Hello,

We build small machines for technical colleges and prototype workshops, and want to offer a desktop five-axis mill with a horizontal spindle. Please design its bare frame. We expect to sell 40 a year. We add the spindle on its carriage, the platter, the guards, the control and the motors of the three straight axes.

The work is up to 90 mm across; with its platter it stands up to 80 mm high and weighs up to 5 kg. We need 180 mm of travel sideways, so that the tool can run clear, and 90 mm both in height and along the spindle, at 3 m/min. The work must turn endlessly, and tip from 20 degrees away from the spindle to 110 degrees towards it, both at 45 degrees/s. Our 800 W spindle cuts with about 110 N. A heavy cut pushes along the spindle with 400 N anywhere on the work, and the axes must hold that at rest. When a rotary axis reverses, the work's edge may shift 0.05 mm at most.

Our motors are NEMA 23 with 6.35 mm shafts, 0.6 N m running and 0.8 N m stalled. The carriage brings two 9 mm rails, 164 mm long and 85 mm apart, with M3 holes every 20 mm, the first 9 mm from the end at the work. The cabinet has 2 A stepper drivers at 36 V for tip and turn, plus 24 V, on GX16 plugs. We also want a spare NEMA 17 face near the top.

Students will crash it. No axis may break when it runs into its end and stalls, the work may not sink when power is cut, and every axis must find its zero. We cut dry, so chips get everywhere.

Without our parts it should fit 480 x 480 mm of bench, 400 mm high, and weigh 25 kg at most. Aim for 3,200 euros a frame. The maker is a general engineering shop with sheet-metal, printing, turning and milling departments, and the usual foundries, moulders, coaters, welders and electronics suppliers.

# The design

## What the cut asks of each axis

The tilt axis is A, the turning axis B. I put the table face 31 mm under A, so the work's top is 49 mm above it and its rim corner swings at √(45² + 49²) = 66.5 mm.

- A, heavy cut, table level: 400 N x 49 mm = 19.6 N m. At about 43 degrees of tilt the corner stands above A: 400 N x 66.5 mm = 26.6 N m. A table face only 26 mm under A would ask 400 N x 70.3 mm = 28.1 N m there, and A holds 28.
- B, heavy cut at the rim: 400 N x 45 mm = 18 N m.
- A, normal feed: 110 N x 66.5 mm = 7.3 N m.
- A straight axis must push more than 400 N while running. Its stop must take the stalled motor.

## Sharing five axes between tool and work

| Choice | At the brief's limits | Result |
|---|---|---|
| All straight axes under the tool | spindle up to 90 mm higher over the bed rails, 36 N m more tipping | loses |
| All axes under the work | 289 mm from column back to table front, plus 180 travel and a 52 mm drive end = 521 mm | too deep |
| Two under the tool, height with the work | 418 mm deep | chosen |
| Screw lead 10 mm | 2π x 0.6 x 0.9 / 0.010 = 339 N | under 400 N |
| Screw lead 4 mm | 848 N; 3 m/min is 750 rpm | chosen |
| Worm for A and B | 0.05 degrees of play on A moves the rim corner 0.06 mm | over 0.05 mm |
| Belt, 10 to 1 | motor of 2.8 N m riding on the work side | too large |
| Strain wave, 100 to 1 | a 0.4 N m motor holds 28 N m | chosen |
| Cast iron bodies | bed of 1.8 litres gains 8 kg, frame 27 kg | too heavy |
| Aluminium from bar | about 19 kg, no patterns | chosen |

The bed carries the saddle sideways (X), and the saddle carries the spindle drive (Z). A column beside the bed lifts the cradle (Y). The cradle holds the work from one side only. A second bearing would need its own lift in front of the work.

## A low bed and a column beside it

The bed is 366 x 124 x 80 mm, pocketed from below. It lies on a 36 mm thick tongue of the cross beam and against a cheek. Four M8 from below and two through the cheek join them. The column is 118 mm wide and 256 mm high. A rear housing bolted behind it closes the section to 86 mm depth and holds the electrics.

X and Y run on 9 mm miniature rails with two blocks each. On Y, a heavy cut at the work's far rim acts 189 mm from the rails: 400 x 189 / 85 / 2 = 445 N on each block from this twist, against a rating of 1.86 kN.

## Three screws with one drive end

All three axes use a rolled 12 x 4 ball screw, a matched pair of 7000 bearings, a lock nut, a coupling and the same motor bracket. Rolled screws suit the price. The far end floats in a 686 bearing, so the screw can grow. The X and Y nuts have 0.25 mm of room a side in their brackets and centre themselves before their flanges are tightened.

Slide and work weigh about 9 kg and turn the Y screw back with 88 N x 4 mm / 2π = 0.056 N m. A spring-applied brake of 0.32 N m on the screw's tail holds them.

## Ends that survive a stalled motor

A stalled motor pushes with 2π x 0.8 x 0.9 / 0.004 = 1.13 kN. Every straight-axis stop is therefore rubber on solid metal, on the screw's axis. Towards the motor, the stop force and the screw's pull close within the bearing housing. At the far stop on X and Y, a 6 mm dowel in the bearing block's foot can carry it all: 1,130 N / 28 mm² = 40 MPa.

A stops on a 4 mm pin at 54.25 mm radius: 28 N m gives 516 N, or 41 MPa in shear. It acts about 2.25 mm out from the cradle, which bends the pin with 516 x 2.25 / 6.28 = 185 MPa. Its groove lies under the axis, where no chip falls in.

## Tilting and turning without play

Both axes use one set: a NEMA 17 stepper, a turned adapter and a size 14 strain wave unit. At rest it gives 0.4 x 100 x 0.7 = 28 N m, which is also the unit's peak. Turning, the unit allows a mean of 11 N m.

The unit's own rollers run on a mean diameter of 37 mm. A thin 80 x 100 mm bearing round each unit takes the tilting load on 90 mm instead. On A, a peeled shim preloads it against the rollers. On B, the buyer's platter must cap its outer ring, so it has to be more than 100 mm across there.

## Pieces at 40 frames a year

| Pieces | Material | Process and what it asks |
|---|---|---|
| Bed, beam, column, housing, saddle, tilt housing, cradle, end plate, foot, nut and motor brackets, bearing blocks, angle bracket | aluminium 6061-T6 | milled; round pocket corners, related seats cut in one clamping |
| Support blocks | aluminium 6061-T6 | milled, black anodised |
| Motor adapters | aluminium 6061-T6 | turned, then drilled; concentric seats |
| Bearing spacers | stainless steel 303 | turned, with parallel faces |
| Buffers | rubber NBR | laser-cut from sheet; flat outlines |
| Connector plate | aluminium 5052-H32 | laser-cut, tumbled |
| Sensor board | FR4 | etched and populated |

Rails, screws, bearings, reducers, steppers, brake, switches, couplings, seals and levelling feet are bought.

## Leads that follow the work

The A and B leads hang in loops between a clip on the rear housing's left edge and clips on the moving pieces. They enter the housing through a grommet and plug into the sensor board. Two four-pin GX16 sockets take the motors, and one of eight pins takes signals and brake. Five inductive switches give the home positions. The brake's second lead stays on 0 V, so a live lead chafed to the frame closes the brake.

## Assembly and service

1. Join bed, beam and feet, then fit the X rails.
2. Build the X and Y screw drives on the bench. Lower X in, then fit the saddle and the Z screw.
3. Join column and housing, fit rails and drive, stand them on the beam and add the brake.
4. Fit the A drive to the tilt housing and mount it on the Y blocks.
5. Build the cradle with its table drive, peel the shim to the measured gap and fit the cradle with ten screws.
6. Plug in the cables and close the connector plate.

The cradle comes off with its bearing and lays the Y slide's screws open. The connector plate swings out with its cables plugged in.

## Check against the brief

- Travel 180, 90 and 90 mm: met, 200, 100 and 100.
- Tip -20 to 110 degrees, endless turn: met, -30 to 120, and B has no stop.
- Work 90 x 80 mm: met; its corner swings at 66.5 mm and the saddle is 81 mm from A. The cradle's shelf swings at 79 mm, thanks to an 8 mm chamfer under its edge; with 3 mm it would swing at 82 mm.
- 5 kg, 45 degrees/s, 110 N feed: met by torque; with 49 N x 9 mm = 0.4 N m for the work's weight, 7.7 of 11 N m at 750 motor rpm.
- 3 m/min: to be tested with the buyer's motors.
- 400 N at rest: met in torque on B, 18 of 28 N m, and in thrust on Z, 1.13 kN; how far the one-sided cradle gives is to be tested. At the rim near 43 degrees of tilt A needs 26.6 N m and has 28. That leaves 5% on a guessed efficiency of 0.7, so A's hold at the rim is still to be tested.
- 0.05 mm on reversal: to be tested.
- Stalled ends: stresses in the metal stay under yield, with 185 MPa in A's pin against about 250 for mild steel; rubber life and the blow on A's bare pin are to be tested.
- No sinking: met on Y. A and B have no brakes and rely on friction and motor detent; to be tested.
- Homing: met on X, Y, Z and A. B has its switch, but finds its zero only if the buyer's platter carries a steel pin under its rim, 54 mm from the axis. The buyer is still to be asked for this pin and for the cap over B's bearing.
- Motor faces, carriage rails, cabinet plugs: met, with NEMA 23 and 17 hole patterns, 6.35 mm coupling bores, rail seats 85 mm apart with M3 every 20 mm from 9 mm, GX16 sockets, and 1.7 A motors on 2 A drivers.
- 480 x 480 x 400 mm: met, 430 x 418 x 342.
- 25 kg: 19 kg estimated, to be weighed.
- Chips: wipers and seals only, no bellows; to be tested with the guards.
- 3,200 euros: not costed; quotes for the milled and bought pieces must settle it before release. Bar stock without patterns, rolled screws and repeated drive sets serve it.

Also open: the rotary steppers run without encoders, so a lost step goes unseen until homing. Motors with encoders would show it, if the buyer's cabinet can read them; the buyer is still to be asked. A trade-off: the A bearing needs a hand-fitted shim.

design.py (build123d, millimetres) builds the pieces and their assembly, and ends with product, the parts list, where each made piece names the folder of its shop programs. Its other words: bodies: what moves as one, the first standing still; joins: how the copies of a body hold; joints: a tree, each at 0 in the pose drawn; holds_by: the pair that keeps a setting, or hand, or load; flexible: thin and springy; stops: copies that meet at the end of a range; couples: gears, screws, belts and cables; cables: drawn only; order: each copy with the way it comes from, and how far; show: about six seconds of the product at work; part_of: the larger machine; carries: the load of its use; yearly: how many are made in a year; spec: the ratings, loads, sizes and flows of such a product; turn: leaves its place by turning; drives: what moves each axis; tools: tool points with their payload; unit: two parts of one bought reducer or screw. Part 1 of 3:

FILE: design.py
"""Bare frame of a desktop five-axis mill, milled from solid aluminium.

Tool side: bed, X saddle, Z screw. Work side: column, Y slide, A cradle, B table.
A and B have their steppers and strain wave reducers built in. X, Y and Z are bare axes: each screw ends in a
coupling under an empty NEMA 23 seat, and a spring brake under the column holds Y.
Their motors (0.8 N m at 2 A at most, which is 1.1 kN of thrust), the spindle with its Z rails, the platter and the guards are the buyer's.
Each axis has a home sensor. Z homes first, away from the work; then X at the free front end, Y, A and B.
"""
import functools
import math
from dataclasses import dataclass

from build123d import *


UP, DOWN, LEFT, RIGHT, FRONT, BACK = (0, 0, 1), (0, 0, -1), (-1, 0, 0), (1, 0, 0), (0, -1, 0), (0, 1, 0)
LOW = (Align.CENTER, Align.CENTER, Align.MIN)
CUT = Mode.SUBTRACT
PAST = 20  # how far an open cut runs past the piece
LEAD_IN = 0.5  # chamfer of seats and spigots
EDGE_CHAMFER = 1  # on the long edges of bed and column
SEAT_PLAY = 0.05  # a side, where a block lies in a slot
PRESS, SLIP = -0.02, 0.02  # reamers under and over size, for m6 pins

# ---------------------------------------------------------------- screws and holes
# Black cap screws are class 12.9, bright ones 8.8. All screws but the earth screw are set in medium threadlocker.
PITCH = {2.5: 0.45, 3: 0.5, 4: 0.7, 5: 0.8, 8: 1.25, 10: 1.5}
CLEARANCE = {3: 3.4, 4: 4.5, 5: 5.5, 8: 9}
COUNTERBORE = {3: 6, 4: 8, 5: 9.5, 8: 14}
COUNTERSINK = {3: 6.72}  # ISO 10642
CAP_HEAD = {2.5: (4.5, 2), 3: (5.5, 2.5), 4: (7, 3), 5: (8.5, 4), 8: (13, 6)}  # ISO 4762: head, key


@dataclass
class Holes:
    """A pattern of like holes. kind: tap, clear (for a screw), ream or drill; at: their mouths; way: into the metal."""
    kind: str
    size: float
    way: tuple
    at: list
    depth: float
    sink: float = 0  # counterbore depth
    countersunk: bool = False
    through: bool = False
    fine: float = 0  # pitch, if not coarse
    fit: float = 0  # what the reamer is over size

    @property
    def pitch(self):
        return self.fine or PITCH[self.size]

    @property
    def drill(self):
        if self.kind == "tap":
            return round(self.size - self.pitch + 0.01, 1)
        return CLEARANCE[self.size] if self.kind == "clear" else self.size - 0.2 * (self.kind == "ream")

    @property
    def drill_depth(self):
        if self.through or self.kind in ("clear", "drill"):
            return self.depth
        return self.depth + (3 * self.pitch if self.kind == "tap" else 1)


def both(v):
    return (-v, v)


def polar(radius, angle):
    return radius * math.cos(math.radians(angle)), radius * math.sin(math.radians(angle))


def circle_of(diameter, count):
    return [polar(diameter / 2, (k + 0.5) * 360 / count) for k in range(count)]


def square_of(side):
    return [(a, b) for a in both(side / 2) for b in both(side / 2)]


# ---------------------------------------------------------------- standard faces
NEMA23_PITCH, NEMA23_PILOT = 47.14, 38.15  # NEMA 23 flange, pilot 38.1
NEMA17_PITCH, NEMA17_PILOT, NEMA17_SIDE = 31, 22, 42.3  # NEMA 17 flange
RAIL_W, RAIL_H, RAIL_PITCH, RAIL_END, RAIL_SINK = 9, 6.5, 20, 7.5, 3.5  # miniature profile rail 9
GUIDE_W, GUIDE_H, GUIDE_L, GUIDE_STEEL, GUIDE_GAP = 20, 10, 28.9, 18.9, 2  # its standard block
GUIDE_HOLES = [(across, along) for across in both(7.5) for along in both(5)]
GUIDE_GRIP = 5.5  # metal under the heads of a block's screws, which end 0.5 short of the floor of its holes
RING_BORE, RING_D, RING_W = 80, 100, 10  # bearing 6816
RING_BOSS_D, RING_SLIP_D, RING_SEAT_D = RING_BORE + 0.02, RING_BORE - 0.02, RING_D - 0.02  # m5, g6 and M7
FIXED_BORE, FIXED_D, FIXED_W = 10, 26, 8  # angular-contact bearing 7000, in matched pairs, back to back
FLOAT_BORE, FLOAT_D, FLOAT_W = 6, 13, 5  # bearing 686
SWITCH_D, SWITCH_PITCH, SWITCH_L, SWITCH_GAP = 5, 0.5, 25, 0.5  # flush inductive switch M5: it sees steel to 1.2, aluminium to 0.7
TARGET_D, TARGET_L, TARGET_PROUD = 5, 12, 1.5  # steel home pin; the aluminium round it passes the switch at 2 or more
CLIP_T, CLIP_W = 1.2, 10  # nylon P-clips
BUNDLES = LEAD_BUNDLE, KEEL_BUNDLE, CABLE_BUNDLE, FULL_BUNDLE = 3, 4, 5, 6  # their bores, a little under what they grip
CLIP_REACH = {bundle: bundle / 2 + 8 for bundle in BUNDLES}
M4_WASHER_T, SPRING_WASHER_T = 0.8, 0.9  # ISO 7089 and DIN 127 B
BRAKE_D, BRAKE_L, BRAKE_DISC, BRAKE_FLAT = 39, 14, (10, 12), 2.5  # slim holding brake
BRAKE_HOLES = circle_of(33, 3)

# ---------------------------------------------------------------- axes
FLOOR_GAP, BED_TOP = 20, 100
SADDLE_Y = 128
COLUMN_X, COLUMN_Y, COLUMN_Z = -143, 260, 64  # middle of the rail seats' plane, at the column's foot
TILT_Z = 137
CRADLE_Y = 200  # the cradle's upright face
X_SCREW_Z, Y_SCREW_Y, Z_SCREW_Z = -7, 16, 17  # from the rail seats of bed and column, and from the saddle's sole
X_RAIL_X, Y_RAIL_X, Z_RAIL_Y = 50.5, 42.5, 42.5
X_RAIL_COUNT, Y_RAIL_COUNT, Z_RAIL_COUNT = 18, 12, 8
Y_RAIL_FIRST, Z_RAIL_FIRST = 22, -53
X_GUIDE_Y, Y_GUIDE_Z = 47.5, 40
X_RANGE, Y_RANGE, A_RANGE = (-70, 130), (0, 100), (-30, 120)
Z_RANGE = (-40, 60)  # the seats take rails cut to 164, on which two blocks a rail keep 3 to spare at each stop
WORK_D, WORK_H = 100, 88  # platter and work together, from the B output's face: they swing past the saddle's nose at any Y

# ---------------------------------------------------------------- screw drive, along z from the bearing block's inner face
SCREW_D, SCREW_LEAD, BALL_R, BALL_CIRCLE = 12, 4, 1.3, 12.4
BLOCK_SIDE, BLOCK_R, BLOCK_L, BLOCK_LIP, BLOCK_OPENING, BLOCK_CHAMFER = 56, 4, 20, 1.8, 22, 1
SHIM_BORE, SHIM_T = 19, 0.2  # picked at assembly, so that the spigot pinches the outer rings as the bracket seats
SHIM_Z = BLOCK_LIP + 2 * FIXED_W
SPIGOT_D, SPIGOT_L = FIXED_D - 0.04, BLOCK_L - (SHIM_Z + SHIM_T)
SPACER_D, SPACER_L, LOCK_NUT_L = 14, 9, 8
LOCK_NUT_Z = SHIM_Z + SPACER_L
JOURNAL_END = LOCK_NUT_Z + LOCK_NUT_L + 1
STUB_D, STUB_L, TAIL_L = 8, 12, 10
COUPLING_D, COUPLING_L = 20, 25
BRACKET_H, BRACKET_FLANGE, BRACKET_PLATE, BRACKET_FACET, BRACKET_CHAMFER = 52, 7, 6, 14.5, 0.8
WINDOW_W, WINDOW_Z, WINDOW_R = 20, (11, 45), 3.5
NUT_D, NUT_L, NUT_FLANGE_D, NUT_FLANGE_T, NUT_FLATS = 22, 35, 42, 8, 26
NUT_HOLES = [polar(16, a) for a in (30, 150, 210, 330)]
NUT_SEAT_D = NUT_D + 0.5  # room for the nut to centre itself on the screw before its flange is tightened
NUT_SEAT_L, NUT_DROP = NUT_L - NUT_FLANGE_T + 1, NUT_FLATS / 2
HORN_HALF, HORN_RISE, SCREW_WAY_HALF = 14, 6.5, 7  # the nut bracket's horn, which meets the buffer ring
X_NUT_HALF, X_NUT_RISE, X_NUT_HEAD = 30, 14, 70
X_NUT_SCREW_X, X_NUT_DOWEL_Y = 23, -14  # in the saddle's frame; the two dowels carry the thrust
Y_NUT_HALF, Y_NUT_HEAD = 22, 16
Y_FOOT_HALF, Y_FOOT_L, Y_FOOT_T = 31, 25, 10.5  # the Y bracket's foot reaches on past the nut's flange
Y_FOOT_SCREWS, Y_FOOT_DOWEL_Z = [(x, z) for half, z in ((25.5, -39), (8, -52)) for x in both(half)], -44  # from the A axis
Z_NUT_X = 50
SUPPORT_W, SUPPORT_H, SUPPORT_T, SUPPORT_R, SUPPORT_SCREW_X = 40, 20, 10, 3.5, 14
FLOAT_DEPTH, FLOAT_OPENING = 5.5, 9
BUFFER_RING_D, BUFFER_RING_BORE, BUFFER_RING_T = 29, 16, 2
NUT_BUFFER_T, NUT_BUFFER_NOTCH_R = 6, 4  # 80 Shore A, across the whole flange and 3.8 proud of its button heads
Z_BUFFER_D, Z_BUFFER_T, Z_BUFFER_SLOT = 26, 12, SCREW_D + 1  # 90 Shore A, for the nose of the Z nut
BLOCK_SCREW_X, M5_GRIP = 14, 17

BLOCK_CORNER_TAPS = Holes("tap", 4, DOWN, [(x, y, BLOCK_L) for x, y in square_of(NEMA23_PITCH)], 11)
BLOCK_FOOT_TAPS = Holes("tap", 5, BACK, [(x, -BLOCK_SIDE / 2, BLOCK_L / 2) for x in both(BLOCK_SCREW_X)], 10)
BLOCK_DOWEL = Holes("ream", 6, BACK, [(0, -BLOCK_SIDE / 2, BLOCK_L / 2)], 9, fit=SLIP)
BRACKET_MOTOR_TAPS = Holes("tap", 5, DOWN, [(x, y, BRACKET_H) for x, y in square_of(NEMA23_PITCH)], BRACKET_PLATE, through=True)
BRACKET_SCREWS = Holes("clear", 4, DOWN, [(x, y, BRACKET_FLANGE) for x, y in square_of(NEMA23_PITCH)], BRACKET_FLANGE)
SUPPORT_SCREWS = Holes("clear", 3, FRONT, [(x, SUPPORT_H / 2, -SUPPORT_T / 2) for x in both(SUPPORT_SCREW_X)], SUPPORT_H, sink=6)

# ---------------------------------------------------------------- bed: origin on the rail seats, between the first rail holes
BED_HALF, BED_FRONT, BED_REAR, BED_H = 62, -18, 348, BED_TOP - FLOOR_GAP
SHOULDER_H, RAIL_FREE = 1, 0.2  # the left rail lies against its shoulder, the right one is set parallel to it
BED_CHANNEL_HALF, BED_CHANNEL_FRONT, CHANNEL_R, BED_RIM_CHAMFER = 32, 13, 7, 1.5
BED_FLOOR = X_SCREW_Z - BLOCK_SIDE / 2
X_BLOCK_Y = BED_REAR - BLOCK_L
X_SUPPORT_Y, X_SUPPORT_Z = 8, X_SCREW_Z - SUPPORT_H / 2
SCOOP_R = 33  # conical scoop in the front end, 45 degrees
BED_POCKET_HALF, BED_POCKET_TOP, POCKET_R = 44, -43, 10
BED_POCKETS = [(0, 76), (86, 162), (172, 248)]
TONGUE_Y, TONGUE_T = (1, 65), 36  # the beam's tongue, in the column's frame
UPSTAND_T, UPSTAND_H, UPSTAND_SCREWS = 13, 26, [(y, 16) for y in (24, 42)]  # the beam's cheek, bolted to the bed's side
CABLE_WAY_X, CABLE_WAY_W, CABLE_WAY_H, RISER_D = -13, 20, 8, 13  # ways and holes are wide enough for the plugs
BED_CABLE_Y, BED_CABLE_Z, BED_CLIP_Y = 225, -52, 185  # the X and Z sensor cables leave the right side; their clip is at mid travel
X_FLANGE = BED_CHANNEL_FRONT + NUT_BUFFER_T + NUT_FLANGE_T - X_RANGE[0]  # where the nut seats
X_NUT_L = X_BLOCK_Y - BUFFER_RING_T - X_RANGE[1] - X_FLANGE
X_SWITCH_Y, X_SWITCH_Z = 90, -15  # sideways in the channel's right wall, 20 above its floor; the home pin faces it at the front stop
X_SWITCH_RECESS_D, X_SWITCH_RECESS = 14, 12
FOOT_Y, FOOT_OUT = 24.5, 13
EAR_SCREWS = [(y, z) for y in both(21.5) for z in (-10, -34)]
LAP_SCREWS = [(x, y) for x in both(50) for y in (14, 52)]

BED_RAIL_TAPS = Holes("tap", 3, DOWN, [(x, k * RAIL_PITCH, 0) for x in both(X_RAIL_X) for k in range(X_RAIL_COUNT)], 7)
BED_SUPPORT_TAPS = Holes("tap", 3, DOWN, [(x, X_SUPPORT_Y - SUPPORT_T / 2, X_SUPPORT_Z) for x in both(SUPPORT_SCREW_X)], 8)
BED_BLOCK_SCREWS = Holes("clear", 5, UP, [(x, X_BLOCK_Y + BLOCK_L / 2, -BED_H) for x in both(BLOCK_SCREW_X)], BED_H + BED_FLOOR, sink=BED_H + BED_FLOOR - M5_GRIP)
BED_BLOCK_DOWEL = Holes("ream", 6, DOWN, [(0, X_BLOCK_Y + BLOCK_L / 2, BED_FLOOR)], 8, fit=PRESS)
BED_LAP_TAPS = Holes("tap", 8, UP, [(x, COLUMN_Y + y, TONGUE_T - BED_H) for x, y in LAP_SCREWS], 19)
BED_UPSTAND_TAPS = Holes("tap", 8, RIGHT, [(-BED_HALF, COLUMN_Y + y, COLUMN_Z - BED_TOP + z) for y, z in UPSTAND_SCREWS], 19)
BED_SWITCH_TAP = Holes("tap", SWITCH_D, LEFT, [(BED_HALF - X_SWITCH_RECESS, X_SWITCH_Y, X_SWITCH_Z)],
                       BED_HALF - X_SWITCH_RECESS - BED_CHANNEL_HALF, through=True, fine=SWITCH_PITCH)
BED_CABLE_HOLE = Holes("drill", RISER_D, LEFT, [(BED_HALF, BED_CABLE_Y, BED_CABLE_Z)], BED_HALF - BED_POCKET_HALF, through=True)
BED_CLIP_TAP = Holes("tap", 4, LEFT, [(BED_HALF, BED_CLIP_Y, BED_CABLE_Z + CLIP_REACH[CABLE_BUNDLE])], 9)
BED_SIDE_TAPS = [Holes("tap", 4, (-s, 0, 0), [(s * BED_HALF, FOOT_Y + y, COLUMN_Z - BED_TOP + z) for y, z in EAR_SCREWS]
                       + [(s * BED_HALF, 102, -40), (s * BED_HALF, -8, -9)], 9) for s in both(1)]
BED_END_TAPS = Holes("tap", 4, BACK, [(x, BED_FRONT, z) for x in both(54) for z in (-36, -60)], 8)  # for a chip guard

# ---------------------------------------------------------------- feet and cross beam
BEAM_H = COLUMN_Z - FLOOR_GAP
FOOT_BLOCK_HALF, FOOT_BLOCK_L, FOOT_CHAMFER, EAR_HALF, EAR_T = 17.5, 25, 5.5, 26, 5
FOOT_D, FOOT_PAD_T, FOOT_TOP, FOOT_THREAD, WASHER_T = 40, 3, 78, 22, 2
BEAM_LEFT, BEAM_NOSE_Y = -89, 20
BEAM_LAP = (-COLUMN_X - BED_HALF, -COLUMN_X + BED_HALF + 0.5)  # the bed lies against the left cheek
BEAM_RIGHT = -COLUMN_X + BED_HALF + FOOT_BLOCK_L
BEAM_FEET = [(-75, 17), (-COLUMN_X + BED_HALF + FOOT_OUT, sum(TONGUE_Y) / 2)]
BEAM_POCKET_X, BEAM_POCKET_Y, BEAM_DECK = both(58), (10, 56), 14
COLUMN_BOLTS, HOUSING_BOLTS = [(x, 22) for x in both(48)], [(x, 47) for x in both(42)]
COLUMN_PINS = [(x, 22) for x in both(34)]
RISER = (11, 46)  # cable hole into the rear housing
BEAM_CLIP_X, BEAM_CLIP_Y = 103, 27  # keeps the cables up in their way
BRAKE_ROOM_D, BRAKE_WALL = BRAKE_D + 3, 4

FOOT_BRACKET_SCREWS = Holes("clear", 4, LEFT, [(EAR_T, y, z) for y, z in EAR_SCREWS], EAR_T)
FOOT_BRACKET_TAP = Holes("tap", 10, UP, [(FOOT_OUT, 0, -BEAM_H)], FOOT_THREAD, through=True)
FOOT_BRACKET_RELIEF = Holes("drill", 11, DOWN, [(FOOT_OUT, 0, 0)], BEAM_H - FOOT_THREAD)
BEAM_FOOT_TAPS = Holes("tap", 10, UP, [(x, y, -BEAM_H) for x, y in BEAM_FEET], FOOT_THREAD, through=True)
BEAM_FOOT_RELIEF = Holes("drill", 11, DOWN, [(x, y, 0) for x, y in BEAM_FEET], BEAM_H - FOOT_THREAD)
BEAM_LAP_SCREWS = Holes("clear", 8, UP, [(x - COLUMN_X, y, -BEAM_H) for x, y in LAP_SCREWS], TONGUE_T, sink=TONGUE_T - BEAM_DECK)
BEAM_UPSTAND_SCREWS = Holes("clear", 8, RIGHT, [(BEAM_LAP[0] - UPSTAND_T, y, z) for y, z in UPSTAND_SCREWS], UPSTAND_T)
BEAM_COLUMN_SCREWS = Holes("clear", 8, UP, [(x, y, -BEAM_DECK) for x, y in COLUMN_BOLTS + HOUSING_BOLTS], BEAM_DECK)
BEAM_DOWELS = Holes("ream", 6, DOWN, [(x, y, 0) for x, y in COLUMN_PINS], 8, fit=PRESS)
BEAM_PASSAGES = Holes("drill", RISER_D, UP, [(*RISER, -BEAM_DECK), (0, Y_SCREW_Y, -BEAM_DECK)], BEAM_DECK, through=True)
BEAM_BRAKE_TAPS = Holes("tap", 3, UP, [(x, Y_SCREW_Y + y, -BEAM_DECK) for x, y in BRAKE_HOLES], 7)
BEAM_CLIP_TAP = Holes("tap", 4, UP, [(BEAM_CLIP_X, BEAM_CLIP_Y + CLIP_REACH[CABLE_BUNDLE], CABLE_WAY_H - BEAM_H)], 8)

# ---------------------------------------------------------------- column and rear housing
COLUMN_HALF, COLUMN_H, COLUMN_FACE, COLUMN_BACK = 59, 256, 9, 35
RIB_X, RIB_H, COLUMN_CHANNEL_HALF = 48, 250, 24
COLUMN_FLOOR = Y_SCREW_Y + NUT_FLATS / 2 + 1
Y_SUPPORT_PAD = Y_SCREW_Y + SUPPORT_H / 2
Y_BLOCK_Z, Y_BLOCK_SEAT = 206, Y_SCREW_Y + BLOCK_SIDE / 2
BLOCK_SLOT_Z = Y_BLOCK_Z - CHANNEL_R
CROWN_HALF, CROWN_Z, CROWN_BACK, CROWN_R = 37, 225, 74, 20  # the opening round the motor bracket
Y_FLANGE = SUPPORT_T + NUT_BUFFER_T + NUT_FLANGE_T - Y_RANGE[0]  # where the nut seats
Y_NUT_L = Y_BLOCK_Z - BUFFER_RING_T - Y_RANGE[1] - Y_FLANGE
Y_SWITCH_Z = Y_FLANGE - NUT_FLANGE_T / 2 + Y_RANGE[0]  # the flange covers it for the last 4 of the travel
EDGE_NOTCH_Z, SEAM_NOTCH_Z, NOTCH_DEPTH, NOTCH_R = (178, 188), (184, 194), 5, 3.5  # cable notches
FACET_Y, HOUSING_BACK, HOUSING_BACK_HALF = 61, 86, 29
FACET_ANGLE = math.degrees(math.atan2(HOUSING_BACK - FACET_Y, COLUMN_HALF - HOUSING_BACK_HALF))
CAVITY_Z = (12, 194)
CAVITY_STEPS = [(43, 58, 28), (28, 78, CAVITY_Z[0])]  # half width, back and lower end of each step
HATCH_HALF, HATCH_Z = 18, (14, 186)
ARM_X, ARM_Y, ARM_Z = (45, 128), (50, 56), (216, 258)  # the angle bracket
LEG_T, LEG_END, LEG_CHAMFER, LEG_BORE_Y, LEG_BORE = 5, 8, 4, 28, NEMA17_PILOT + 0.1
ARM_NOTCH_R = 5
ARM_SCREWS = [(52, 228), (52, 248)]
SEAM_BOLTS = [(x, z) for x in both(51) for z in (40, 122, 204)]
SEAM_PINS = [(-51, 160), (51, 64)]
FACET_ALONG, CLIP_Z, EARTH_Z = 22, 188, 20  # cable clip and earth screw on the left facet
CLIP_AT, EARTH_AT = [Pos(-COLUMN_HALF, FACET_Y, z) * Rot(0, 0, FACET_ANGLE) * Rot(-90, 0, 0) * Pos(FACET_ALONG, 0, 0) * Rot(0, 0, 90) for z in (CLIP_Z, EARTH_Z)]

COLUMN_RAIL_TAPS = Holes("tap", 3, BACK, [(x, 0, Y_RAIL_FIRST + k * RAIL_PITCH) for x in both(Y_RAIL_X) for k in range(Y_RAIL_COUNT)], 7)
COLUMN_SUPPORT_TAPS = Holes("tap", 3, BACK, [(x, Y_SUPPORT_PAD, SUPPORT_T / 2) for x in both(SUPPORT_SCREW_X)], COLUMN_BACK - Y_SUPPORT_PAD, through=True)
COLUMN_COVER_TAPS = Holes("tap", 3, BACK, [(x, COLUMN_FACE, z) for x in both(55.5) for z in (80, 166, 252)], 6)
COLUMN_TOP_TAP = Holes("tap", 3, DOWN, [(55, 25, COLUMN_H)], 6)
COLUMN_SEAM_TAPS = Holes("tap", 5, FRONT, [(x, COLUMN_BACK, z) for x, z in SEAM_BOLTS], 10)
COLUMN_SEAM_DOWELS = Holes("ream", 6, FRONT, [(x, COLUMN_BACK, z) for x, z in SEAM_PINS], 8, fit=PRESS)
COLUMN_SWITCH_TAP = Holes("tap", SWITCH_D, FRONT, [(0, COLUMN_BACK, Y_SWITCH_Z)], COLUMN_BACK - COLUMN_FLOOR, through=True, fine=SWITCH_PITCH)
COLUMN_FOOT_TAPS = Holes("tap", 8, UP, [(x, y, 0) for x, y in COLUMN_BOLTS], 19)
COLUMN_FOOT_DOWELS = Holes("ream", 6, UP, [(x, y, 0) for x, y in COLUMN_PINS], 9, fit=SLIP)
HOUSING_SEAM_SCREWS = Holes("clear", 5, FRONT, [(x, HOUSING_BACK, z) for x, z in SEAM_BOLTS], HOUSING_BACK - COLUMN_BACK, sink=HOUSING_BACK - COLUMN_BACK - M5_GRIP)
HOUSING_SEAM_DOWELS = Holes("ream", 6, BACK, COLUMN_SEAM_DOWELS.at, 9, fit=SLIP)
HOUSING_BLOCK_SCREWS = Holes("clear", 5, FRONT, [(x, HOUSING_BACK, Y_BLOCK_Z + BLOCK_L / 2) for x in both(BLOCK_SCREW_X)],
                             HOUSING_BACK - Y_BLOCK_SEAT, sink=HOUSING_BACK - Y_BLOCK_SEAT - M5_GRIP)
HOUSING_BLOCK_DOWEL = Holes("ream", 6, BACK, [(0, Y_BLOCK_SEAT, Y_BLOCK_Z + BLOCK_L / 2)], 8, fit=PRESS)
HOUSING_FOOT_TAPS = Holes("tap", 8, UP, [(x, y, 0) for x, y in HOUSING_BOLTS], 19)
HOUSING_RISER = Holes("drill", RISER_D, UP, [(*RISER, 0)], CAVITY_Z[0], through=True)
HOUSING_ARM_TAPS = Holes("tap", 4, FRONT, [(x, ARM_Y[0], z) for x, z in ARM_SCREWS], 10)
HOUSING_TOP_TAP = Holes("tap", 3, DOWN, [(-44, 55, COLUMN_H)], 6)
HOUSING_FACET_TAPS = Holes("tap", 4, (*polar(1, FACET_ANGLE - 90), 0), [tuple(at.position) for at in (CLIP_AT * Pos(CLIP_REACH[FULL_BUNDLE], 0, 0), EARTH_AT)], 10)
ANGLE_SCREWS = Holes("clear", 4, FRONT, [(x, ARM_Y[1], z) for x, z in ARM_SCREWS], ARM_Y[1] - ARM_Y[0])
ANGLE_TOP_TAP = Holes("tap", 3, DOWN, [(68.5, sum(ARM_Y) / 2, ARM_Z[1])], 7)
ANGLE_MOTOR_HOLES = Holes("clear", 3, LEFT, [(ARM_X[1], LEG_BORE_Y + y, sum(ARM_Z) / 2 + z) for y, z in square_of(NEMA17_PITCH)], LEG_T)

# ---------------------------------------------------------------- connector plate and sensor board
PANEL_W, PANEL_H, PANEL_T, PANEL_Z = 54, 188, 1.9, sum(HATCH_Z) / 2
PANEL_SCREWS = [(x, y) for x in both(22) for y in both(80)]
SOCKET_Y, SOCKET_D, SOCKET_PINS_D, SOCKET_CUPS = (-45, -71, -19), 16, 7.6, -12  # GX16: A motor, B motor, sensors and brake
GROMMET_Y, GROMMET_HOLE = 70, 20
GROMMET_BORE, GROMMET_D, GROMMET_GROOVE, GROMMET_LIP = 15, 25, 2, 2  # the XH plugs, 12.5 x 6 at most, pass its bore one by one
BOARD_W, BOARD_H, BOARD_T, BOARD_Y, STANDOFF_L = 34, 66, 1.6, 23, 8
BOARD_SCREWS = [(x, y) for x in both(13) for y in both(29)]
BOARD_ROWS = [22 - 7 * k for k in range(6)]
BOARD_PLUGS = {**{name: (-10, y) for name, y in zip(("A", "B", "Y", "X", "Z", "brake"), BOARD_ROWS)},
               **{name: (9, y) for name, y in zip(("A motor", "A socket", "B motor", "B socket"), BOARD_ROWS)}, "cabinet": (0, -20.5)}
HOUSING_PANEL_TAPS = Holes("tap", 3, FRONT, [(x, HOUSING_BACK, PANEL_Z + z) for x, z in PANEL_SCREWS], HOUSING_BACK - CAVITY_STEPS[1][1], through=True)

# ---------------------------------------------------------------- saddle: origin on the guide blocks, over the X screw
SADDLE_FRONT, SADDLE_HALF, SADDLE_BELLY, SADDLE_CORNER = -62, 53, -7, 9
SADDLE_TAPER, Z_BLOCK_X = (90, 116), 120
SADDLE_REAR = Z_BLOCK_X + BLOCK_L
SADDLE_TOP = Z_SCREW_Z + BLOCK_SIDE / 2
Z_SEAT, SADDLE_BEVEL = SADDLE_TOP - 1.5, 4.5
LEDGE_HALF, LEDGE_CORNER, LEDGES = 58, 5, [(SADDLE_FRONT, -30), (24, 70)]
SIDE_POCKETS, SIDE_POCKET_Y, SIDE_POCKET_TOP, SIDE_POCKET_R = [(-51, -22), (20, 84)], 38, 35, 5
SADDLE_CHANNEL_HALF, SADDLE_CHANNEL_FRONT, SADDLE_RIM_CHAMFER = 24, -40, 3
SADDLE_FLOOR = Z_SCREW_Z - NUT_FLATS / 2 - 0.3  # keeps the nut from turning until a carriage is fitted
END_X, END_T, END_HALF, END_R, END_DIP = -47, 7, 20, 5, 14  # the end plate, dished to clear the spindle
CHEEK_TOP = SADDLE_TOP - END_DIP
ANVIL_X = Z_NUT_X - (NUT_L - NUT_FLANGE_T) + Z_RANGE[0] - Z_BUFFER_T  # a step in the channel takes the front stop's thrust
ANVIL_RISE = 5  # over the screw's axis
Z_SWITCH_X, Z_SWITCH_SEAT_X, Z_SWITCH_SEAT_H = 112.5, (103, 126), 18  # in the far wall; the nut's flange covers it for the last 5 of the travel
SADDLE_CLIP_X, SADDLE_CLIP_Y = 70, 31  # under the belly, beside the bed
END_SCREW_Y, END_SCREW_RISE = 15.5, 9
GUIDE_POCKET_Y, RAIL_WAY_HALF, RAIL_WAY_TOP = 27, 5.5, -2.5
GUIDE_SEATS = [(SADDLE_FRONT - PAST, GUIDE_W / 2 - X_RAIL_X), [X_RAIL_X + w for w in both(GUIDE_W / 2 + 0.5)]]
X_NUT_SLOT_HALF, X_NUT_SEAT = X_NUT_HALF + 0.2, X_SCREW_Z + X_NUT_RISE - GUIDE_H
X_GUIDES = [(x, y) for x in both(X_RAIL_X) for y in both(X_GUIDE_Y)]
Z_RAIL_SCREW_L = 8  # ISO 4762 M3, as on the other rails
Z_RAIL_THREAD = Z_RAIL_SCREW_L - (RAIL_H - RAIL_SINK) + 1.5 * PITCH[3]  # the tap's lead lies past the screw's tip

SADDLE_RAIL_TAPS = Holes("tap", 3, DOWN, [(Z_RAIL_FIRST + k * RAIL_PITCH, y, Z_SEAT) for y in both(Z_RAIL_Y) for k in range(Z_RAIL_COUNT)], Z_RAIL_THREAD)
SADDLE_GUIDE_SCREWS = Holes("clear", 3, DOWN, [(x + a, y + b, GUIDE_GRIP) for x, y in X_GUIDES for a, b in GUIDE_HOLES
                                               if x + a > SIDE_POCKETS[0][0] or abs(y + b) > X_GUIDE_Y], GUIDE_GRIP)  # the front wall covers one hole of each front block
SADDLE_NUT_SCREWS = Holes("clear", 4, DOWN, [(x, 0, SADDLE_FLOOR) for x in both(X_NUT_SCREW_X)], SADDLE_FLOOR - X_NUT_SEAT, sink=2.7)
SADDLE_NUT_DOWELS = Holes("ream", 6, UP, [(x, X_NUT_DOWEL_Y, X_NUT_SEAT) for x in both(X_NUT_SCREW_X)], 7, fit=SLIP)
SADDLE_SWITCH_TAP = Holes("tap", SWITCH_D, FRONT, [(Z_SWITCH_X, BLOCK_SIDE / 2, Z_SCREW_Z)], 4.5, through=True, fine=SWITCH_PITCH)
SADDLE_CLIP_TAP = Holes("tap", 4, UP, [(SADDLE_CLIP_X + CLIP_REACH[LEAD_BUNDLE], SADDLE_CLIP_Y, SADDLE_BELLY)], 8)
SADDLE_BRACKET_TAPS = Holes("tap", 4, LEFT, [(SADDLE_REAR, y, Z_SCREW_Z + z) for y, z in square_of(NEMA23_PITCH)], 11)
SADDLE_END_TAPS = Holes("tap", 3, RIGHT, [(END_X, y, Z_SCREW_Z + END_SCREW_RISE) for y in both(END_SCREW_Y)], SADDLE_CHANNEL_FRONT - END_X, through=True)
END_PLATE_SCREWS = Holes("clear", 3, UP, [(x, END_SCREW_RISE, -END_T) for x in both(END_SCREW_Y)], END_T, sink=4)

# ---------------------------------------------------------------- rotary drive, along z from the reducer's output face
RATIO = 100
OUTPUT_D, OUTPUT_BORE, OUTPUT_HOLES = 31, 11, circle_of(25, 10)
NOSE_D, NOSE_Z = 56, -1
CASE_D, CASE_Z, CASE_HOLES = 73, (-17, -12), circle_of(65, 8)
GEAR_D, GEAR_Z = 52, -22
MOTOR_Z, MOTOR_L, MOTOR_SHAFT_D, MOTOR_SHAFT_L, MOTOR_FLAT, MOTOR_FLAT_Z = -25, 38, 5, 11, 2, 5.5
PH_W, PH_H, PH_L, PH_WALL = 16, 5, 8, 0.7  # the stepper's JST PH socket, flat on its side and open toward the flange
PH_Y = -(NEMA17_SIDE + PH_H) / 2
CAM_TOP, PLUG_D, PLUG_Z = -12.5, 7, -4
SEAL_D, SEAL_W, O_RING_SEAT, O_RING_SEAT_DEPTH = 12, 3, 55, 0.8  # the cord is squeezed by a fifth
SEAL_BOSS_D, SEAL_BOSS_H = 15, 5.4  # it reaches into the wave generator
ADAPTER_H, ADAPTER_FLOOR, ADAPTER_PILOT_DEPTH = CASE_Z[0] - MOTOR_Z, GEAR_Z - MOTOR_Z - 0.1, 2.1
CASE_POCKET_D, RING_SHOULDER_D = CASE_D + 1, 83
BOSS_DECK = NOSE_Z - CASE_Z[1]

ADAPTER_CASE_TAPS = Holes("tap", 3, DOWN, [(x, y, ADAPTER_H) for x, y in CASE_HOLES], ADAPTER_H, through=True)
ADAPTER_MOTOR_SCREWS = Holes("clear", 3, DOWN, [(x, y, ADAPTER_FLOOR) for x, y in square_of(NEMA17_PITCH)], ADAPTER_FLOOR, countersunk=True)  # the threadlocker seals them

# ---------------------------------------------------------------- cradle: origin where the A axis meets its upright face
CRADLE_R, CRADLE_T, CRADLE_WEB, CRADLE_BEVEL = 58.5, 25, 6, 5
TABLE_Y, TABLE_Z = -84, -31  # low enough for A to hold a heavy cut at the work's top edge
SHELF_TOP, SHELF_BOTTOM, SHELF_CHAMFER, KEEL_CHAMFER = -43, -61, 1.5, 8  # the keel's chamfer lets it swing past the saddle
GUSSET_R, GUSSET_END, SHELF_CHAMFER_END = 37, -24, -30
HEAD_NOTCH_HALF, HEAD_NOTCH_Z, HEAD_NOTCH_R = 22, -18, 6.5
CRADLE_RECESS_D, CRADLE_RECESS_Y, CRADLE_WEB_D, TILT_RING_Y = 95, 10, NOSE_D + 2, 13  # the web is thin only over the reducer's nose
# The tilt bearing is pressed into the cradle by its outer ring and slides onto its boss, so it comes off with the cradle.
RING_SHIM_D, RING_SHIM_STOCK = 85, 0.8  # the laminated shim as bought
RING_SHIM_T = 0.4  # as peeled, 0.2 to 0.75, until the cradle's screws preload the bearing by 0.5 kN against the reducer's rollers
RING_SHIFT = 0.1  # play and preload push its inner ring this far past the outer one
RIM_R, STOP_ANGLE, STOP_PIN_D, STOP_GROOVE_W, STOP_GROOVE_DEPTH = 54.25, -36, 4, 4.6, 4.5  # the groove lies under the axis, where no chip falls in
STOP_ARC = (STOP_ANGLE - A_RANGE[1] - 1, STOP_ANGLE - A_RANGE[0] + 1)  # the pin lands a degree past the range
HOME_ANGLE, HOME_RELIEF_W, HOME_RELIEF_DEPTH, DRAIN_HALF = 190, 5.6, 2, 14
HOME_ARC = (HOME_ANGLE + A_RANGE[0] - 3, HOME_ANGLE + A_RANGE[1] + 3)
B_SWITCH_R, B_SWITCH_ANGLE = 54, 60  # flush in the shelf, for a steel pin under the platter's rim
KEEL_CLIP_Y = -20
RIM_TAP_Y, RIM_TAP_ANGLES = 17, (72, 150)

CRADLE_OUTPUT_SCREWS = Holes("clear", 3, BACK, [(x, 0, z) for x, z in OUTPUT_HOLES], CRADLE_WEB)
CRADLE_CASE_SCREWS = Holes("clear", 3, DOWN, [(x, TABLE_Y + y, TABLE_Z + NOSE_Z) for x, y in CASE_HOLES], BOSS_DECK, sink=3.5)
CRADLE_TARGET = Holes("ream", TARGET_D, FRONT, [(x, CRADLE_T - HOME_RELIEF_DEPTH, z) for x, z in [polar(RIM_R, HOME_ANGLE + A_RANGE[0])]],
                      TARGET_L - HOME_RELIEF_DEPTH, fit=PRESS)  # home is the lower end of A
CRADLE_STOP_PIN = Holes("ream", STOP_PIN_D, FRONT, [(x, CRADLE_T, z) for x, z in [polar(RIM_R, STOP_ANGLE)]], 8, fit=PRESS)
CRADLE_SWITCH_TAP = Holes("tap", SWITCH_D, UP, [(x, TABLE_Y + y, SHELF_BOTTOM) for x, y in [polar(B_SWITCH_R, B_SWITCH_ANGLE)]],
                          SHELF_TOP - SHELF_BOTTOM, through=True, fine=SWITCH_PITCH)
CRADLE_CLIP_TAP = Holes("tap", 4, UP, [(-CLIP_REACH[KEEL_BUNDLE], KEEL_CLIP_Y, SHELF_BOTTOM)], 8)
CRADLE_RIM_TAPS = [Holes("tap", 3, (-x, 0, -z), [(CRADLE_R * x, RIM_TAP_Y, CRADLE_R * z)], 4) for x, z in (polar(1, a) for a in RIM_TAP_ANGLES)]  # for a chip guard

# ---------------------------------------------------------------- tilt housing: origin on the A axis, on the guide blocks
TILT_Y = COLUMN_Y - GUIDE_H
CARRIAGE_HALF, CARRIAGE_T, CARRIAGE_R, RIM_GAP = 54, 10, 4, 0.5
TILT_RIM = CRADLE_Y + CRADLE_T + RIM_GAP - TILT_Y
TILT_BOSS_END = CRADLE_Y + CRADLE_RECESS_Y + 1 - TILT_Y
TILT_DECK = CRADLE_Y + CRADLE_WEB - CASE_Z[1] - TILT_Y - TILT_BOSS_END
TILT_SHOULDER = CRADLE_Y + TILT_RING_Y - RING_SHIFT + RING_W + RING_SHIM_T - TILT_Y
RELIEF_HALF, RELIEF_DEPTH = Y_RAIL_X - GUIDE_W / 2, 2.5  # clears the bearing block
LEAD_WAY_Z, LEAD_WAY_DEPTH = (-16, 11), 12  # takes the motor leads with their clip, and lets the home sensor out sideways
WAY_CLIP_X, WAY_CLIP_Z = -42.5, 7
Y_NUT_RISE = Y_SCREW_Y + GUIDE_H + RELIEF_DEPTH
Y_GUIDES = [(x, z) for x in both(Y_RAIL_X) for z in both(Y_GUIDE_Z)]

TILT_GUIDE_SCREWS = Holes("clear", 3, BACK, [(x + a, TILT_RIM, z + b) for x, z in Y_GUIDES for a, b in GUIDE_HOLES
                                             if abs(x + a) > Y_RAIL_X or z + b < Y_GUIDE_Z], -TILT_RIM, sink=-TILT_RIM - GUIDE_GRIP)  # the rim covers one hole of each upper block
TILT_CASE_SCREWS = Holes("clear", 3, BACK, [(x, TILT_BOSS_END, z) for x, z in CASE_HOLES], TILT_DECK, sink=3.5)
TILT_NUT_SCREWS = Holes("clear", 5, BACK, [(x, TILT_RIM, z) for x, z in Y_FOOT_SCREWS], -TILT_RIM - RELIEF_DEPTH, sink=12)
TILT_NUT_DOWEL = Holes("ream", 6, FRONT, [(0, -RELIEF_DEPTH, Y_FOOT_DOWEL_Z)], 9, fit=SLIP)
TILT_CLIP_TAP = Holes("tap", 4, FRONT, [(WAY_CLIP_X, -LEAD_WAY_DEPTH, WAY_CLIP_Z - CLIP_REACH[LEAD_BUNDLE])], 8)
TILT_SWITCH_TAP = Holes("tap", SWITCH_D, FRONT, [(x, -LEAD_WAY_DEPTH, z) for x, z in [polar(RIM_R, HOME_ANGLE)]],
                        -TILT_RIM - LEAD_WAY_DEPTH, through=True, fine=SWITCH_PITCH)

NUT_FLANGE_TAPS = Holes("tap", 4, UP, [(x, y, 0) for x, y in NUT_HOLES], 10)
X_NUT_TAPS = Holes("tap", 4, FRONT, [(x, X_NUT_RISE, SADDLE_Y - X_FLANGE) for x in both(X_NUT_SCREW_X)], 10)
X_NUT_DOWELS = Holes("ream", 6, FRONT, [(x, X_NUT_RISE, SADDLE_Y + X_NUT_DOWEL_Y - X_FLANGE) for x in both(X_NUT_SCREW_X)], 10, fit=PRESS)
X_NUT_TARGET = Holes("ream", TARGET_D, RIGHT, [(-X_NUT_HALF, X_SWITCH_Z - X_SCREW_Z, X_SWITCH_Y - X_RANGE[0] - X_FLANGE)], TARGET_L - TARGET_PROUD, fit=PRESS)
Y_NUT_AXIS = TILT_Z - COLUMN_Z - Y_FLANGE  # the A axis, over the nut's seat
Y_NUT_TAPS = Holes("tap", 5, FRONT, [(x, Y_NUT_RISE, Y_NUT_AXIS + z) for x, z in Y_FOOT_SCREWS], Y_FOOT_T, through=True)
Y_NUT_DOWEL = Holes("ream", 6, FRONT, [(0, Y_NUT_RISE, Y_NUT_AXIS + Y_FOOT_DOWEL_Z)], 8, fit=PRESS)


# ================================================================ features
def slab(x, y, z, radius=0, about=Axis.Z):
    """A box between limits, with its edges along one axis rounded."""
    x, y, z = sorted(x), sorted(y), sorted(z)
    with BuildPart() as box:
        with Locations((x[0], y[0], z[0])):
            Box(x[1] - x[0], y[1] - y[0], z[1] - z[0], align=Align.MIN)
        if radius:
            fillet(box.edges().filter_by(about), radius)
    return box.part


def turned(*outline):
    """A body of revolution about z through (diameter, z) points."""
    with BuildPart() as body:
        with BuildSketch(Plane.XZ):
            Polygon(*[(d / 2, z) for d, z in outline], align=None)
        revolve(axis=Axis.Z)
    return body.part


def tube(bore, outside, z0, z1):
    return turned((bore, z0), (outside, z0), (outside, z1), (bore, z1))


def seat(diameter, depth):
    """A bore with its lead-in, from z = 0 down."""
    return turned((0, -depth), (diameter, -depth), (diameter, -LEAD_IN), (diameter + 2 * LEAD_IN, 0), (0, 0))


def facing(point, way):
    """The place at a point whose z axis points that way."""
    return Plane(origin=point, z_dir=way).location


def drill(*patterns):
    """Cuts hole patterns from the part being built."""
    for holes in patterns:
        wide = holes.drill if holes.kind == "clear" else holes.size + holes.fit
        outline = [(0, 0), (wide, 0)]
        if holes.sink:
            outline = [(0, 0), (COUNTERBORE[holes.size], 0), (COUNTERBORE[holes.size], holes.sink), (wide, holes.sink)]
        if holes.countersunk:
            outline = [(0, 0), (COUNTERSINK[holes.size], 0), (wide, (COUNTERSINK[holes.size] - wide) / 2)]
        outline.append((wide, holes.depth))
        if holes.drill_depth > holes.depth:
            outline += [(holes.drill, holes.depth), (holes.drill, holes.drill_depth)]
        hole = turned(*outline, (0, holes.drill_depth))
        with Locations(*[facing(mouth, holes.way) for mouth in holes.at]):
            add(hole, mode=CUT)


def fixed_seat():
    """Room for the two angular-contact bearings and the motor bracket's spigot."""
    return turned((0, 0), (BLOCK_OPENING, 0), (BLOCK_OPENING, BLOCK_LIP), (FIXED_D, BLOCK_LIP),
                  (FIXED_D, BLOCK_L - LEAD_IN), (FIXED_D + 2 * LEAD_IN, BLOCK_L), (0, BLOCK_L))


def ring_boss(diameter, length, shoulder):
    """The boss for a 6816 bearing, from its end at z = 0 down to its shoulder."""
    return turned((0, -length - shoulder), (RING_SHOULDER_D, -length - shoulder), (RING_SHOULDER_D, -length), (diameter, -length),
                  (diameter, -LEAD_IN), (diameter - 2 * LEAD_IN, 0), (0, 0))


def reducer_room(deck, depth):
    """Pilot bore and flange pocket for a reducer, from the boss's end at z = 0 down."""
    return turned((0, -depth), (CASE_POCKET_D, -depth), (CASE_POCKET_D, -deck), (NOSE_D + 2 * LEAD_IN, -deck),
                  (NOSE_D, LEAD_IN - deck), (NOSE_D, 0), (0, 0))


def rim_groove(y, arc, width, depth):
    """An arc groove about the A axis between two angles, from y back by its depth."""
    with BuildPart() as groove:
        with BuildSketch(Plane.XZ.offset(-y)):
            with BuildLine(mode=Mode.PRIVATE):
                path = CenterArc((0, 0), RIM_R, arc[0], arc[1] - arc[0])
            SlotArc(path, width)
        extrude(amount=depth, dir=BACK)
    return groove.part


def channel_rim(piece):
    """The edges round the one opening in the top face."""
    return piece.faces().sort_by(Axis.Z)[-1].inner_wires()[0].edges()


# ================================================================ made pieces
def make_bed():
    shoulder = X_RAIL_X - RAIL_W / 2
    scoop_end = X_SUPPORT_Y - SUPPORT_T
    with BuildPart() as bed:
        add(slab(both(BED_HALF), (BED_FRONT, BED_REAR), (-BED_H, 0)))
        chamfer(bed.edges().filter_by(Axis.Y).group_by(Axis.Z)[-1], EDGE_CHAMFER)
        add(slab((-shoulder, shoulder - RAIL_FREE), (BED_FRONT, BED_REAR), (0, SHOULDER_H)))
        # screw channel, and the seats of the two bearing blocks
        add(slab(both(BED_CHANNEL_HALF), (BED_CHANNEL_FRONT, X_BLOCK_Y), (BED_FLOOR, PAST), CHANNEL_R), mode=CUT)
        chamfer(channel_rim(bed), BED_RIM_CHAMFER)
        add(slab(both(BLOCK_SIDE / 2 + SEAT_PLAY), (X_BLOCK_Y - PAST, BED_REAR), (BED_FLOOR, PAST)), mode=CUT)
        add(slab(both(SUPPORT_W / 2 + SEAT_PLAY), (scoop_end - SEAT_PLAY, X_SUPPORT_Y + SEAT_PLAY), (X_SUPPORT_Z, PAST), SUPPORT_R), mode=CUT)
        add(slab(both(SCREW_WAY_HALF), (X_SUPPORT_Y, BED_CHANNEL_FRONT), (X_SUPPORT_Z, PAST)), mode=CUT)
        with Locations(facing((0, BED_FRONT, SHOULDER_H), BACK)):
            Cone(SCOOP_R, SCOOP_R - (scoop_end - BED_FRONT), scoop_end - BED_FRONT, align=LOW, mode=CUT)
        # underside: pockets, the slot for the beam's tongue, and the way of the sensor cables
        for span in BED_POCKETS:
            add(slab(both(BED_POCKET_HALF), span, (-BED_H, BED_POCKET_TOP), POCKET_R), mode=CUT)
        add(slab(both(BED_HALF), (COLUMN_Y + TONGUE_Y[0] - SEAT_PLAY, COLUMN_Y + TONGUE_Y[1] + SEAT_PLAY), (-BED_H, TONGUE_T - BED_H)), mode=CUT)
        add(slab([CABLE_WAY_X + w for w in both(CABLE_WAY_W / 2)], (BED_CABLE_Y, COLUMN_Y + TONGUE_Y[0]), (-BED_H, CABLE_WAY_H - BED_H)), mode=CUT)
        with Locations(facing((BED_HALF, X_SWITCH_Y, X_SWITCH_Z), LEFT)):  # recess for the sensor's nut
            Cylinder(X_SWITCH_RECESS_D / 2, X_SWITCH_RECESS, align=LOW, mode=CUT)
        drill(BED_RAIL_TAPS, BED_SUPPORT_TAPS, BED_BLOCK_SCREWS, BED_BLOCK_DOWEL, BED_LAP_TAPS, BED_UPSTAND_TAPS, BED_SWITCH_TAP,
              BED_CABLE_HOLE, BED_CLIP_TAP, BED_END_TAPS, *BED_SIDE_TAPS)
    return bed.part


def make_cross_beam():
    front, rear = TONGUE_Y
    knee = HOUSING_BACK_HALF + (HOUSING_BACK - rear) / math.tan(math.radians(FACET_ANGLE))
    way_x, way_y, half = CABLE_WAY_X - COLUMN_X, sum(TONGUE_Y) / 2, CABLE_WAY_W / 2
    bulge = BRAKE_ROOM_D / 2 + BRAKE_WALL
    with BuildPart() as beam:
        with BuildSketch() as plan:
            Polygon((BEAM_LEFT, front), (BEAM_RIGHT, front), (BEAM_RIGHT, rear), (knee, rear), (HOUSING_BACK_HALF, HOUSING_BACK),
                    (-HOUSING_BACK_HALF, HOUSING_BACK), (-COLUMN_HALF, FACET_Y), (BEAM_LEFT, BEAM_NOSE_Y), align=None)
            chamfer(plan.vertices().group_by(Axis.X)[-1], 15)
            with Locations((0, Y_SCREW_Y)):  # bulge round the brake
                Circle(bulge)
            fillet([plan.vertices().sort_by_distance(corner)[0] for corner in ((knee, rear, 0), (-bulge, front, 0), (bulge, front, 0))], 12)
        extrude(amount=BEAM_H, dir=DOWN)
        add(slab(BEAM_LAP, TONGUE_Y, (TONGUE_T - BEAM_H, 0)), mode=CUT)
        add(slab((BEAM_LAP[0] - UPSTAND_T, BEAM_LAP[0]), TONGUE_Y, (0, UPSTAND_H)))
        add(slab(BEAM_POCKET_X, BEAM_POCKET_Y, (-BEAM_H, -BEAM_DECK), POCKET_R), mode=CUT)
        with Locations((0, Y_SCREW_Y, -BEAM_H)):
            Cylinder(BRAKE_ROOM_D / 2, BEAM_H - BEAM_DECK, align=LOW, mode=CUT)
        with BuildSketch(Plane.XY.offset(-BEAM_H)) as way:  # cable way from the bed
            Polygon((0, way_y - half), (way_x - half, way_y - half), (way_x - half, 0), (way_x + half, 0), (way_x + half, way_y + half), (0, way_y + half), align=None)
            fillet(way.vertices().sort_by_distance((way_x + half, way_y + half, 0))[0], 3 * half)
            fillet(way.vertices().sort_by_distance((way_x - half, way_y - half, 0))[0], half)
        extrude(amount=CABLE_WAY_H, mode=CUT)
        drill(BEAM_FOOT_TAPS, BEAM_FOOT_RELIEF, BEAM_LAP_SCREWS, BEAM_UPSTAND_SCREWS, BEAM_COLUMN_SCREWS, BEAM_DOWELS,
              BEAM_PASSAGES, BEAM_BRAKE_TAPS, BEAM_CLIP_TAP)
    return beam.part


def make_foot_bracket():
    with BuildPart() as bracket:
        add(slab((0, FOOT_BLOCK_L), both(FOOT_BLOCK_HALF), (-BEAM_H, 0)))
        chamfer(bracket.edges().filter_by(Axis.Z).group_by(Axis.X)[-1], FOOT_CHAMFER)
        add(slab((0, EAR_T), both(EAR_HALF), (-BEAM_H, 0)))
        drill(FOOT_BRACKET_SCREWS, FOOT_BRACKET_TAP, FOOT_BRACKET_RELIEF)
    return bracket.part

def make_column():
    shoulder = Y_RAIL_X - RAIL_W / 2
    with BuildPart() as column:
        add(slab(both(COLUMN_HALF), (COLUMN_FACE, COLUMN_BACK), (0, COLUMN_H)))
        chamfer(column.edges().filter_by(Axis.Z).group_by(Axis.Y)[0], EDGE_CHAMFER)
        add(slab(both(RIB_X), (0, COLUMN_FACE), (0, RIB_H)))
        add(slab((-shoulder, shoulder - RAIL_FREE), (-SHOULDER_H, 0), (0, CROWN_Z)))
        # screw channel, with the pad for the support block at its foot
        add(slab(both(COLUMN_CHANNEL_HALF), (-PAST, Y_SUPPORT_PAD), (0, COLUMN_H)), mode=CUT)
        add(slab(both(COLUMN_CHANNEL_HALF), (-PAST, COLUMN_FLOOR), (SUPPORT_T, COLUMN_H), CHANNEL_R, Axis.Y), mode=CUT)
        add(slab(both(BLOCK_SIDE / 2 + SEAT_PLAY), (-PAST, COLUMN_BACK), (BLOCK_SLOT_Z, COLUMN_H), CHANNEL_R, Axis.Y), mode=CUT)
        add(slab(both(CROWN_HALF), (-PAST, COLUMN_BACK), (CROWN_Z, COLUMN_H + PAST), CHANNEL_R, Axis.Y), mode=CUT)
        add(slab((RIB_X + 3, COLUMN_HALF + PAST), (0, COLUMN_FACE + NOTCH_DEPTH), EDGE_NOTCH_Z, NOTCH_R, Axis.Y), mode=CUT)
        drill(COLUMN_RAIL_TAPS, COLUMN_SUPPORT_TAPS, COLUMN_COVER_TAPS, COLUMN_TOP_TAP, COLUMN_SEAM_TAPS, COLUMN_SEAM_DOWELS,
              COLUMN_SWITCH_TAP, COLUMN_FOOT_TAPS, COLUMN_FOOT_DOWELS)
    return column.part


def make_rear_housing():
    with BuildPart() as housing:
        with BuildSketch():
            Polygon((0, COLUMN_BACK), (COLUMN_HALF, COLUMN_BACK), (COLUMN_HALF, FACET_Y), (HOUSING_BACK_HALF, HOUSING_BACK), (0, HOUSING_BACK), align=None)
            mirror(about=Plane.YZ)
        extrude(amount=COLUMN_H, dir=UP)
        for half, back, low in CAVITY_STEPS:
            add(slab(both(half), (COLUMN_BACK, back), (low, CAVITY_Z[1]), POCKET_R, Axis.Y), mode=CUT)
        add(slab(both(HATCH_HALF), (COLUMN_BACK, HOUSING_BACK), HATCH_Z, CHANNEL_R, Axis.Y), mode=CUT)
        add(slab(both(BLOCK_SIDE / 2 + 0.5), (COLUMN_BACK, Y_BLOCK_SEAT), (BLOCK_SLOT_Z, COLUMN_H), CHANNEL_R, Axis.Y), mode=CUT)
        add(slab(both(CROWN_HALF), (0, CROWN_BACK), (CROWN_Z, COLUMN_H), CROWN_R), mode=CUT)
        add(slab((ARM_X[0] - ARM_NOTCH_R, ARM_X[1]), (ARM_Y[0], HOUSING_BACK), (ARM_Z[0], COLUMN_H + PAST), ARM_NOTCH_R, Axis.Y), mode=CUT)
        add(slab((-COLUMN_HALF, 0), (COLUMN_BACK, COLUMN_BACK + NOTCH_DEPTH), SEAM_NOTCH_Z), mode=CUT)
        drill(HOUSING_SEAM_SCREWS, HOUSING_SEAM_DOWELS, HOUSING_BLOCK_SCREWS, HOUSING_BLOCK_DOWEL, HOUSING_FOOT_TAPS, HOUSING_RISER,
              HOUSING_ARM_TAPS, HOUSING_TOP_TAP, HOUSING_FACET_TAPS, HOUSING_PANEL_TAPS)
    return housing.part


def make_angle_bracket():
    """An empty NEMA 17 seat beside the column's top, for an accessory."""
    with BuildPart() as bracket:
        add(slab((ARM_X[1] - LEG_T, ARM_X[1]), (LEG_END, ARM_Y[1]), ARM_Z))
        chamfer(bracket.edges().filter_by(Axis.X).group_by(Axis.Y)[0], LEG_CHAMFER)
        add(slab(ARM_X, ARM_Y, ARM_Z))
        with Locations(facing((ARM_X[1], LEG_BORE_Y, sum(ARM_Z) / 2), RIGHT)):
            add(seat(LEG_BORE, LEG_T), mode=CUT)
        drill(ANGLE_SCREWS, ANGLE_TOP_TAP, ANGLE_MOTOR_HOLES)
    return bracket.part


def make_bearing_block():
    with BuildPart() as block:
        with BuildSketch():
            RectangleRounded(BLOCK_SIDE, BLOCK_SIDE, BLOCK_R)
        extrude(amount=BLOCK_L)
        chamfer(block.edges().filter_by(Plane.XY), BLOCK_CHAMFER)
        add(fixed_seat(), mode=CUT)
        drill(BLOCK_CORNER_TAPS, BLOCK_FOOT_TAPS, BLOCK_DOWEL)
    return block.part


def make_motor_bracket():
    with BuildPart() as bracket:
        with BuildSketch():
            RectangleRounded(BLOCK_SIDE, BLOCK_SIDE, BLOCK_R)
        extrude(amount=BRACKET_H)
        chamfer(bracket.edges().group_by(Axis.Z)[-1], BRACKET_CHAMFER)
        with BuildSketch(Plane.XY.offset(BRACKET_FLANGE)):  # the cage's corners are cut back for the screw heads
            with Locations(*square_of(BLOCK_SIDE)):
                RegularPolygon(BRACKET_FACET, 4)
        extrude(amount=BRACKET_H - BRACKET_FLANGE - BRACKET_PLATE, mode=CUT)
        add(turned((0, -SPIGOT_L), (SPIGOT_D - 2 * LEAD_IN, -SPIGOT_L), (SPIGOT_D, LEAD_IN - SPIGOT_L), (SPIGOT_D, 0), (0, 0)))
        with Locations((0, 0, BRACKET_H)):
            add(seat(NEMA23_PILOT, BRACKET_H - BRACKET_FLANGE), mode=CUT)
            Hole(BLOCK_OPENING / 2)
        add(slab(both(WINDOW_W / 2), both(BLOCK_SIDE), WINDOW_Z, WINDOW_R, Axis.Y), mode=CUT)
        add(slab(both(BLOCK_SIDE), both(WINDOW_W / 2), WINDOW_Z, WINDOW_R, Axis.X), mode=CUT)
        drill(BRACKET_MOTOR_TAPS, BRACKET_SCREWS)
    return bracket.part


def make_support_block():
    with BuildPart() as block:
        add(slab(both(SUPPORT_W / 2), both(SUPPORT_H / 2), (-SUPPORT_T, 0), SUPPORT_R, Axis.Y))
        add(seat(FLOAT_D, FLOAT_DEPTH), mode=CUT)
        Hole(FLOAT_OPENING / 2)
        drill(SUPPORT_SCREWS)
    return block.part


def make_end_plate():
    half, top = END_HALF - SEAT_PLAY, BLOCK_SIDE / 2
    with BuildPart() as plate:
        with BuildSketch() as outline:
            with BuildLine():
                Polyline((2 - half, top), (-half, top), (-half, -Z_SCREW_Z), (half, -Z_SCREW_Z), (half, top), (half - 2, top))
                ThreePointArc((half - 2, top), (0, top - END_DIP), (2 - half, top))
            make_face()
            fillet(outline.vertices().group_by(Axis.Y)[0], END_R + 0.5)
        extrude(amount=END_T, dir=DOWN)
        add(seat(FLOAT_D, FLOAT_DEPTH), mode=CUT)
        Hole(FLOAT_OPENING / 2)
        drill(END_PLATE_SCREWS)
    return plate.part


def nut_bracket(half, rise, head, length):
    """The nut's flange seats on z = 0; the face at y = rise lies on the slide; the horn takes up the screw's spare length."""
    with BuildPart() as bracket:
        with BuildSketch(Plane.XZ.offset(NUT_DROP)) as plan:
            Polygon((0, 0), (half, 0), (half, head), (HORN_HALF, head), (HORN_HALF, length), (0, length), align=None)
            fillet(plan.vertices().sort_by_distance((HORN_HALF, head, 0))[0], CHANNEL_R)
            mirror(about=Plane.YZ)
        extrude(amount=NUT_DROP + rise, dir=BACK)
        add(slab(both(half), (HORN_RISE, rise), (head, length)), mode=CUT)
        add(slab(both(SCREW_WAY_HALF), (-SCREW_WAY_HALF, rise), (NUT_SEAT_L - SCREW_WAY_HALF, length + PAST), SCREW_WAY_HALF - 2, Axis.Y), mode=CUT)
        with Locations(facing((0, 0, 0), DOWN)):
            add(seat(NUT_SEAT_D, NUT_SEAT_L), mode=CUT)
        drill(NUT_FLANGE_TAPS)
    return bracket.part
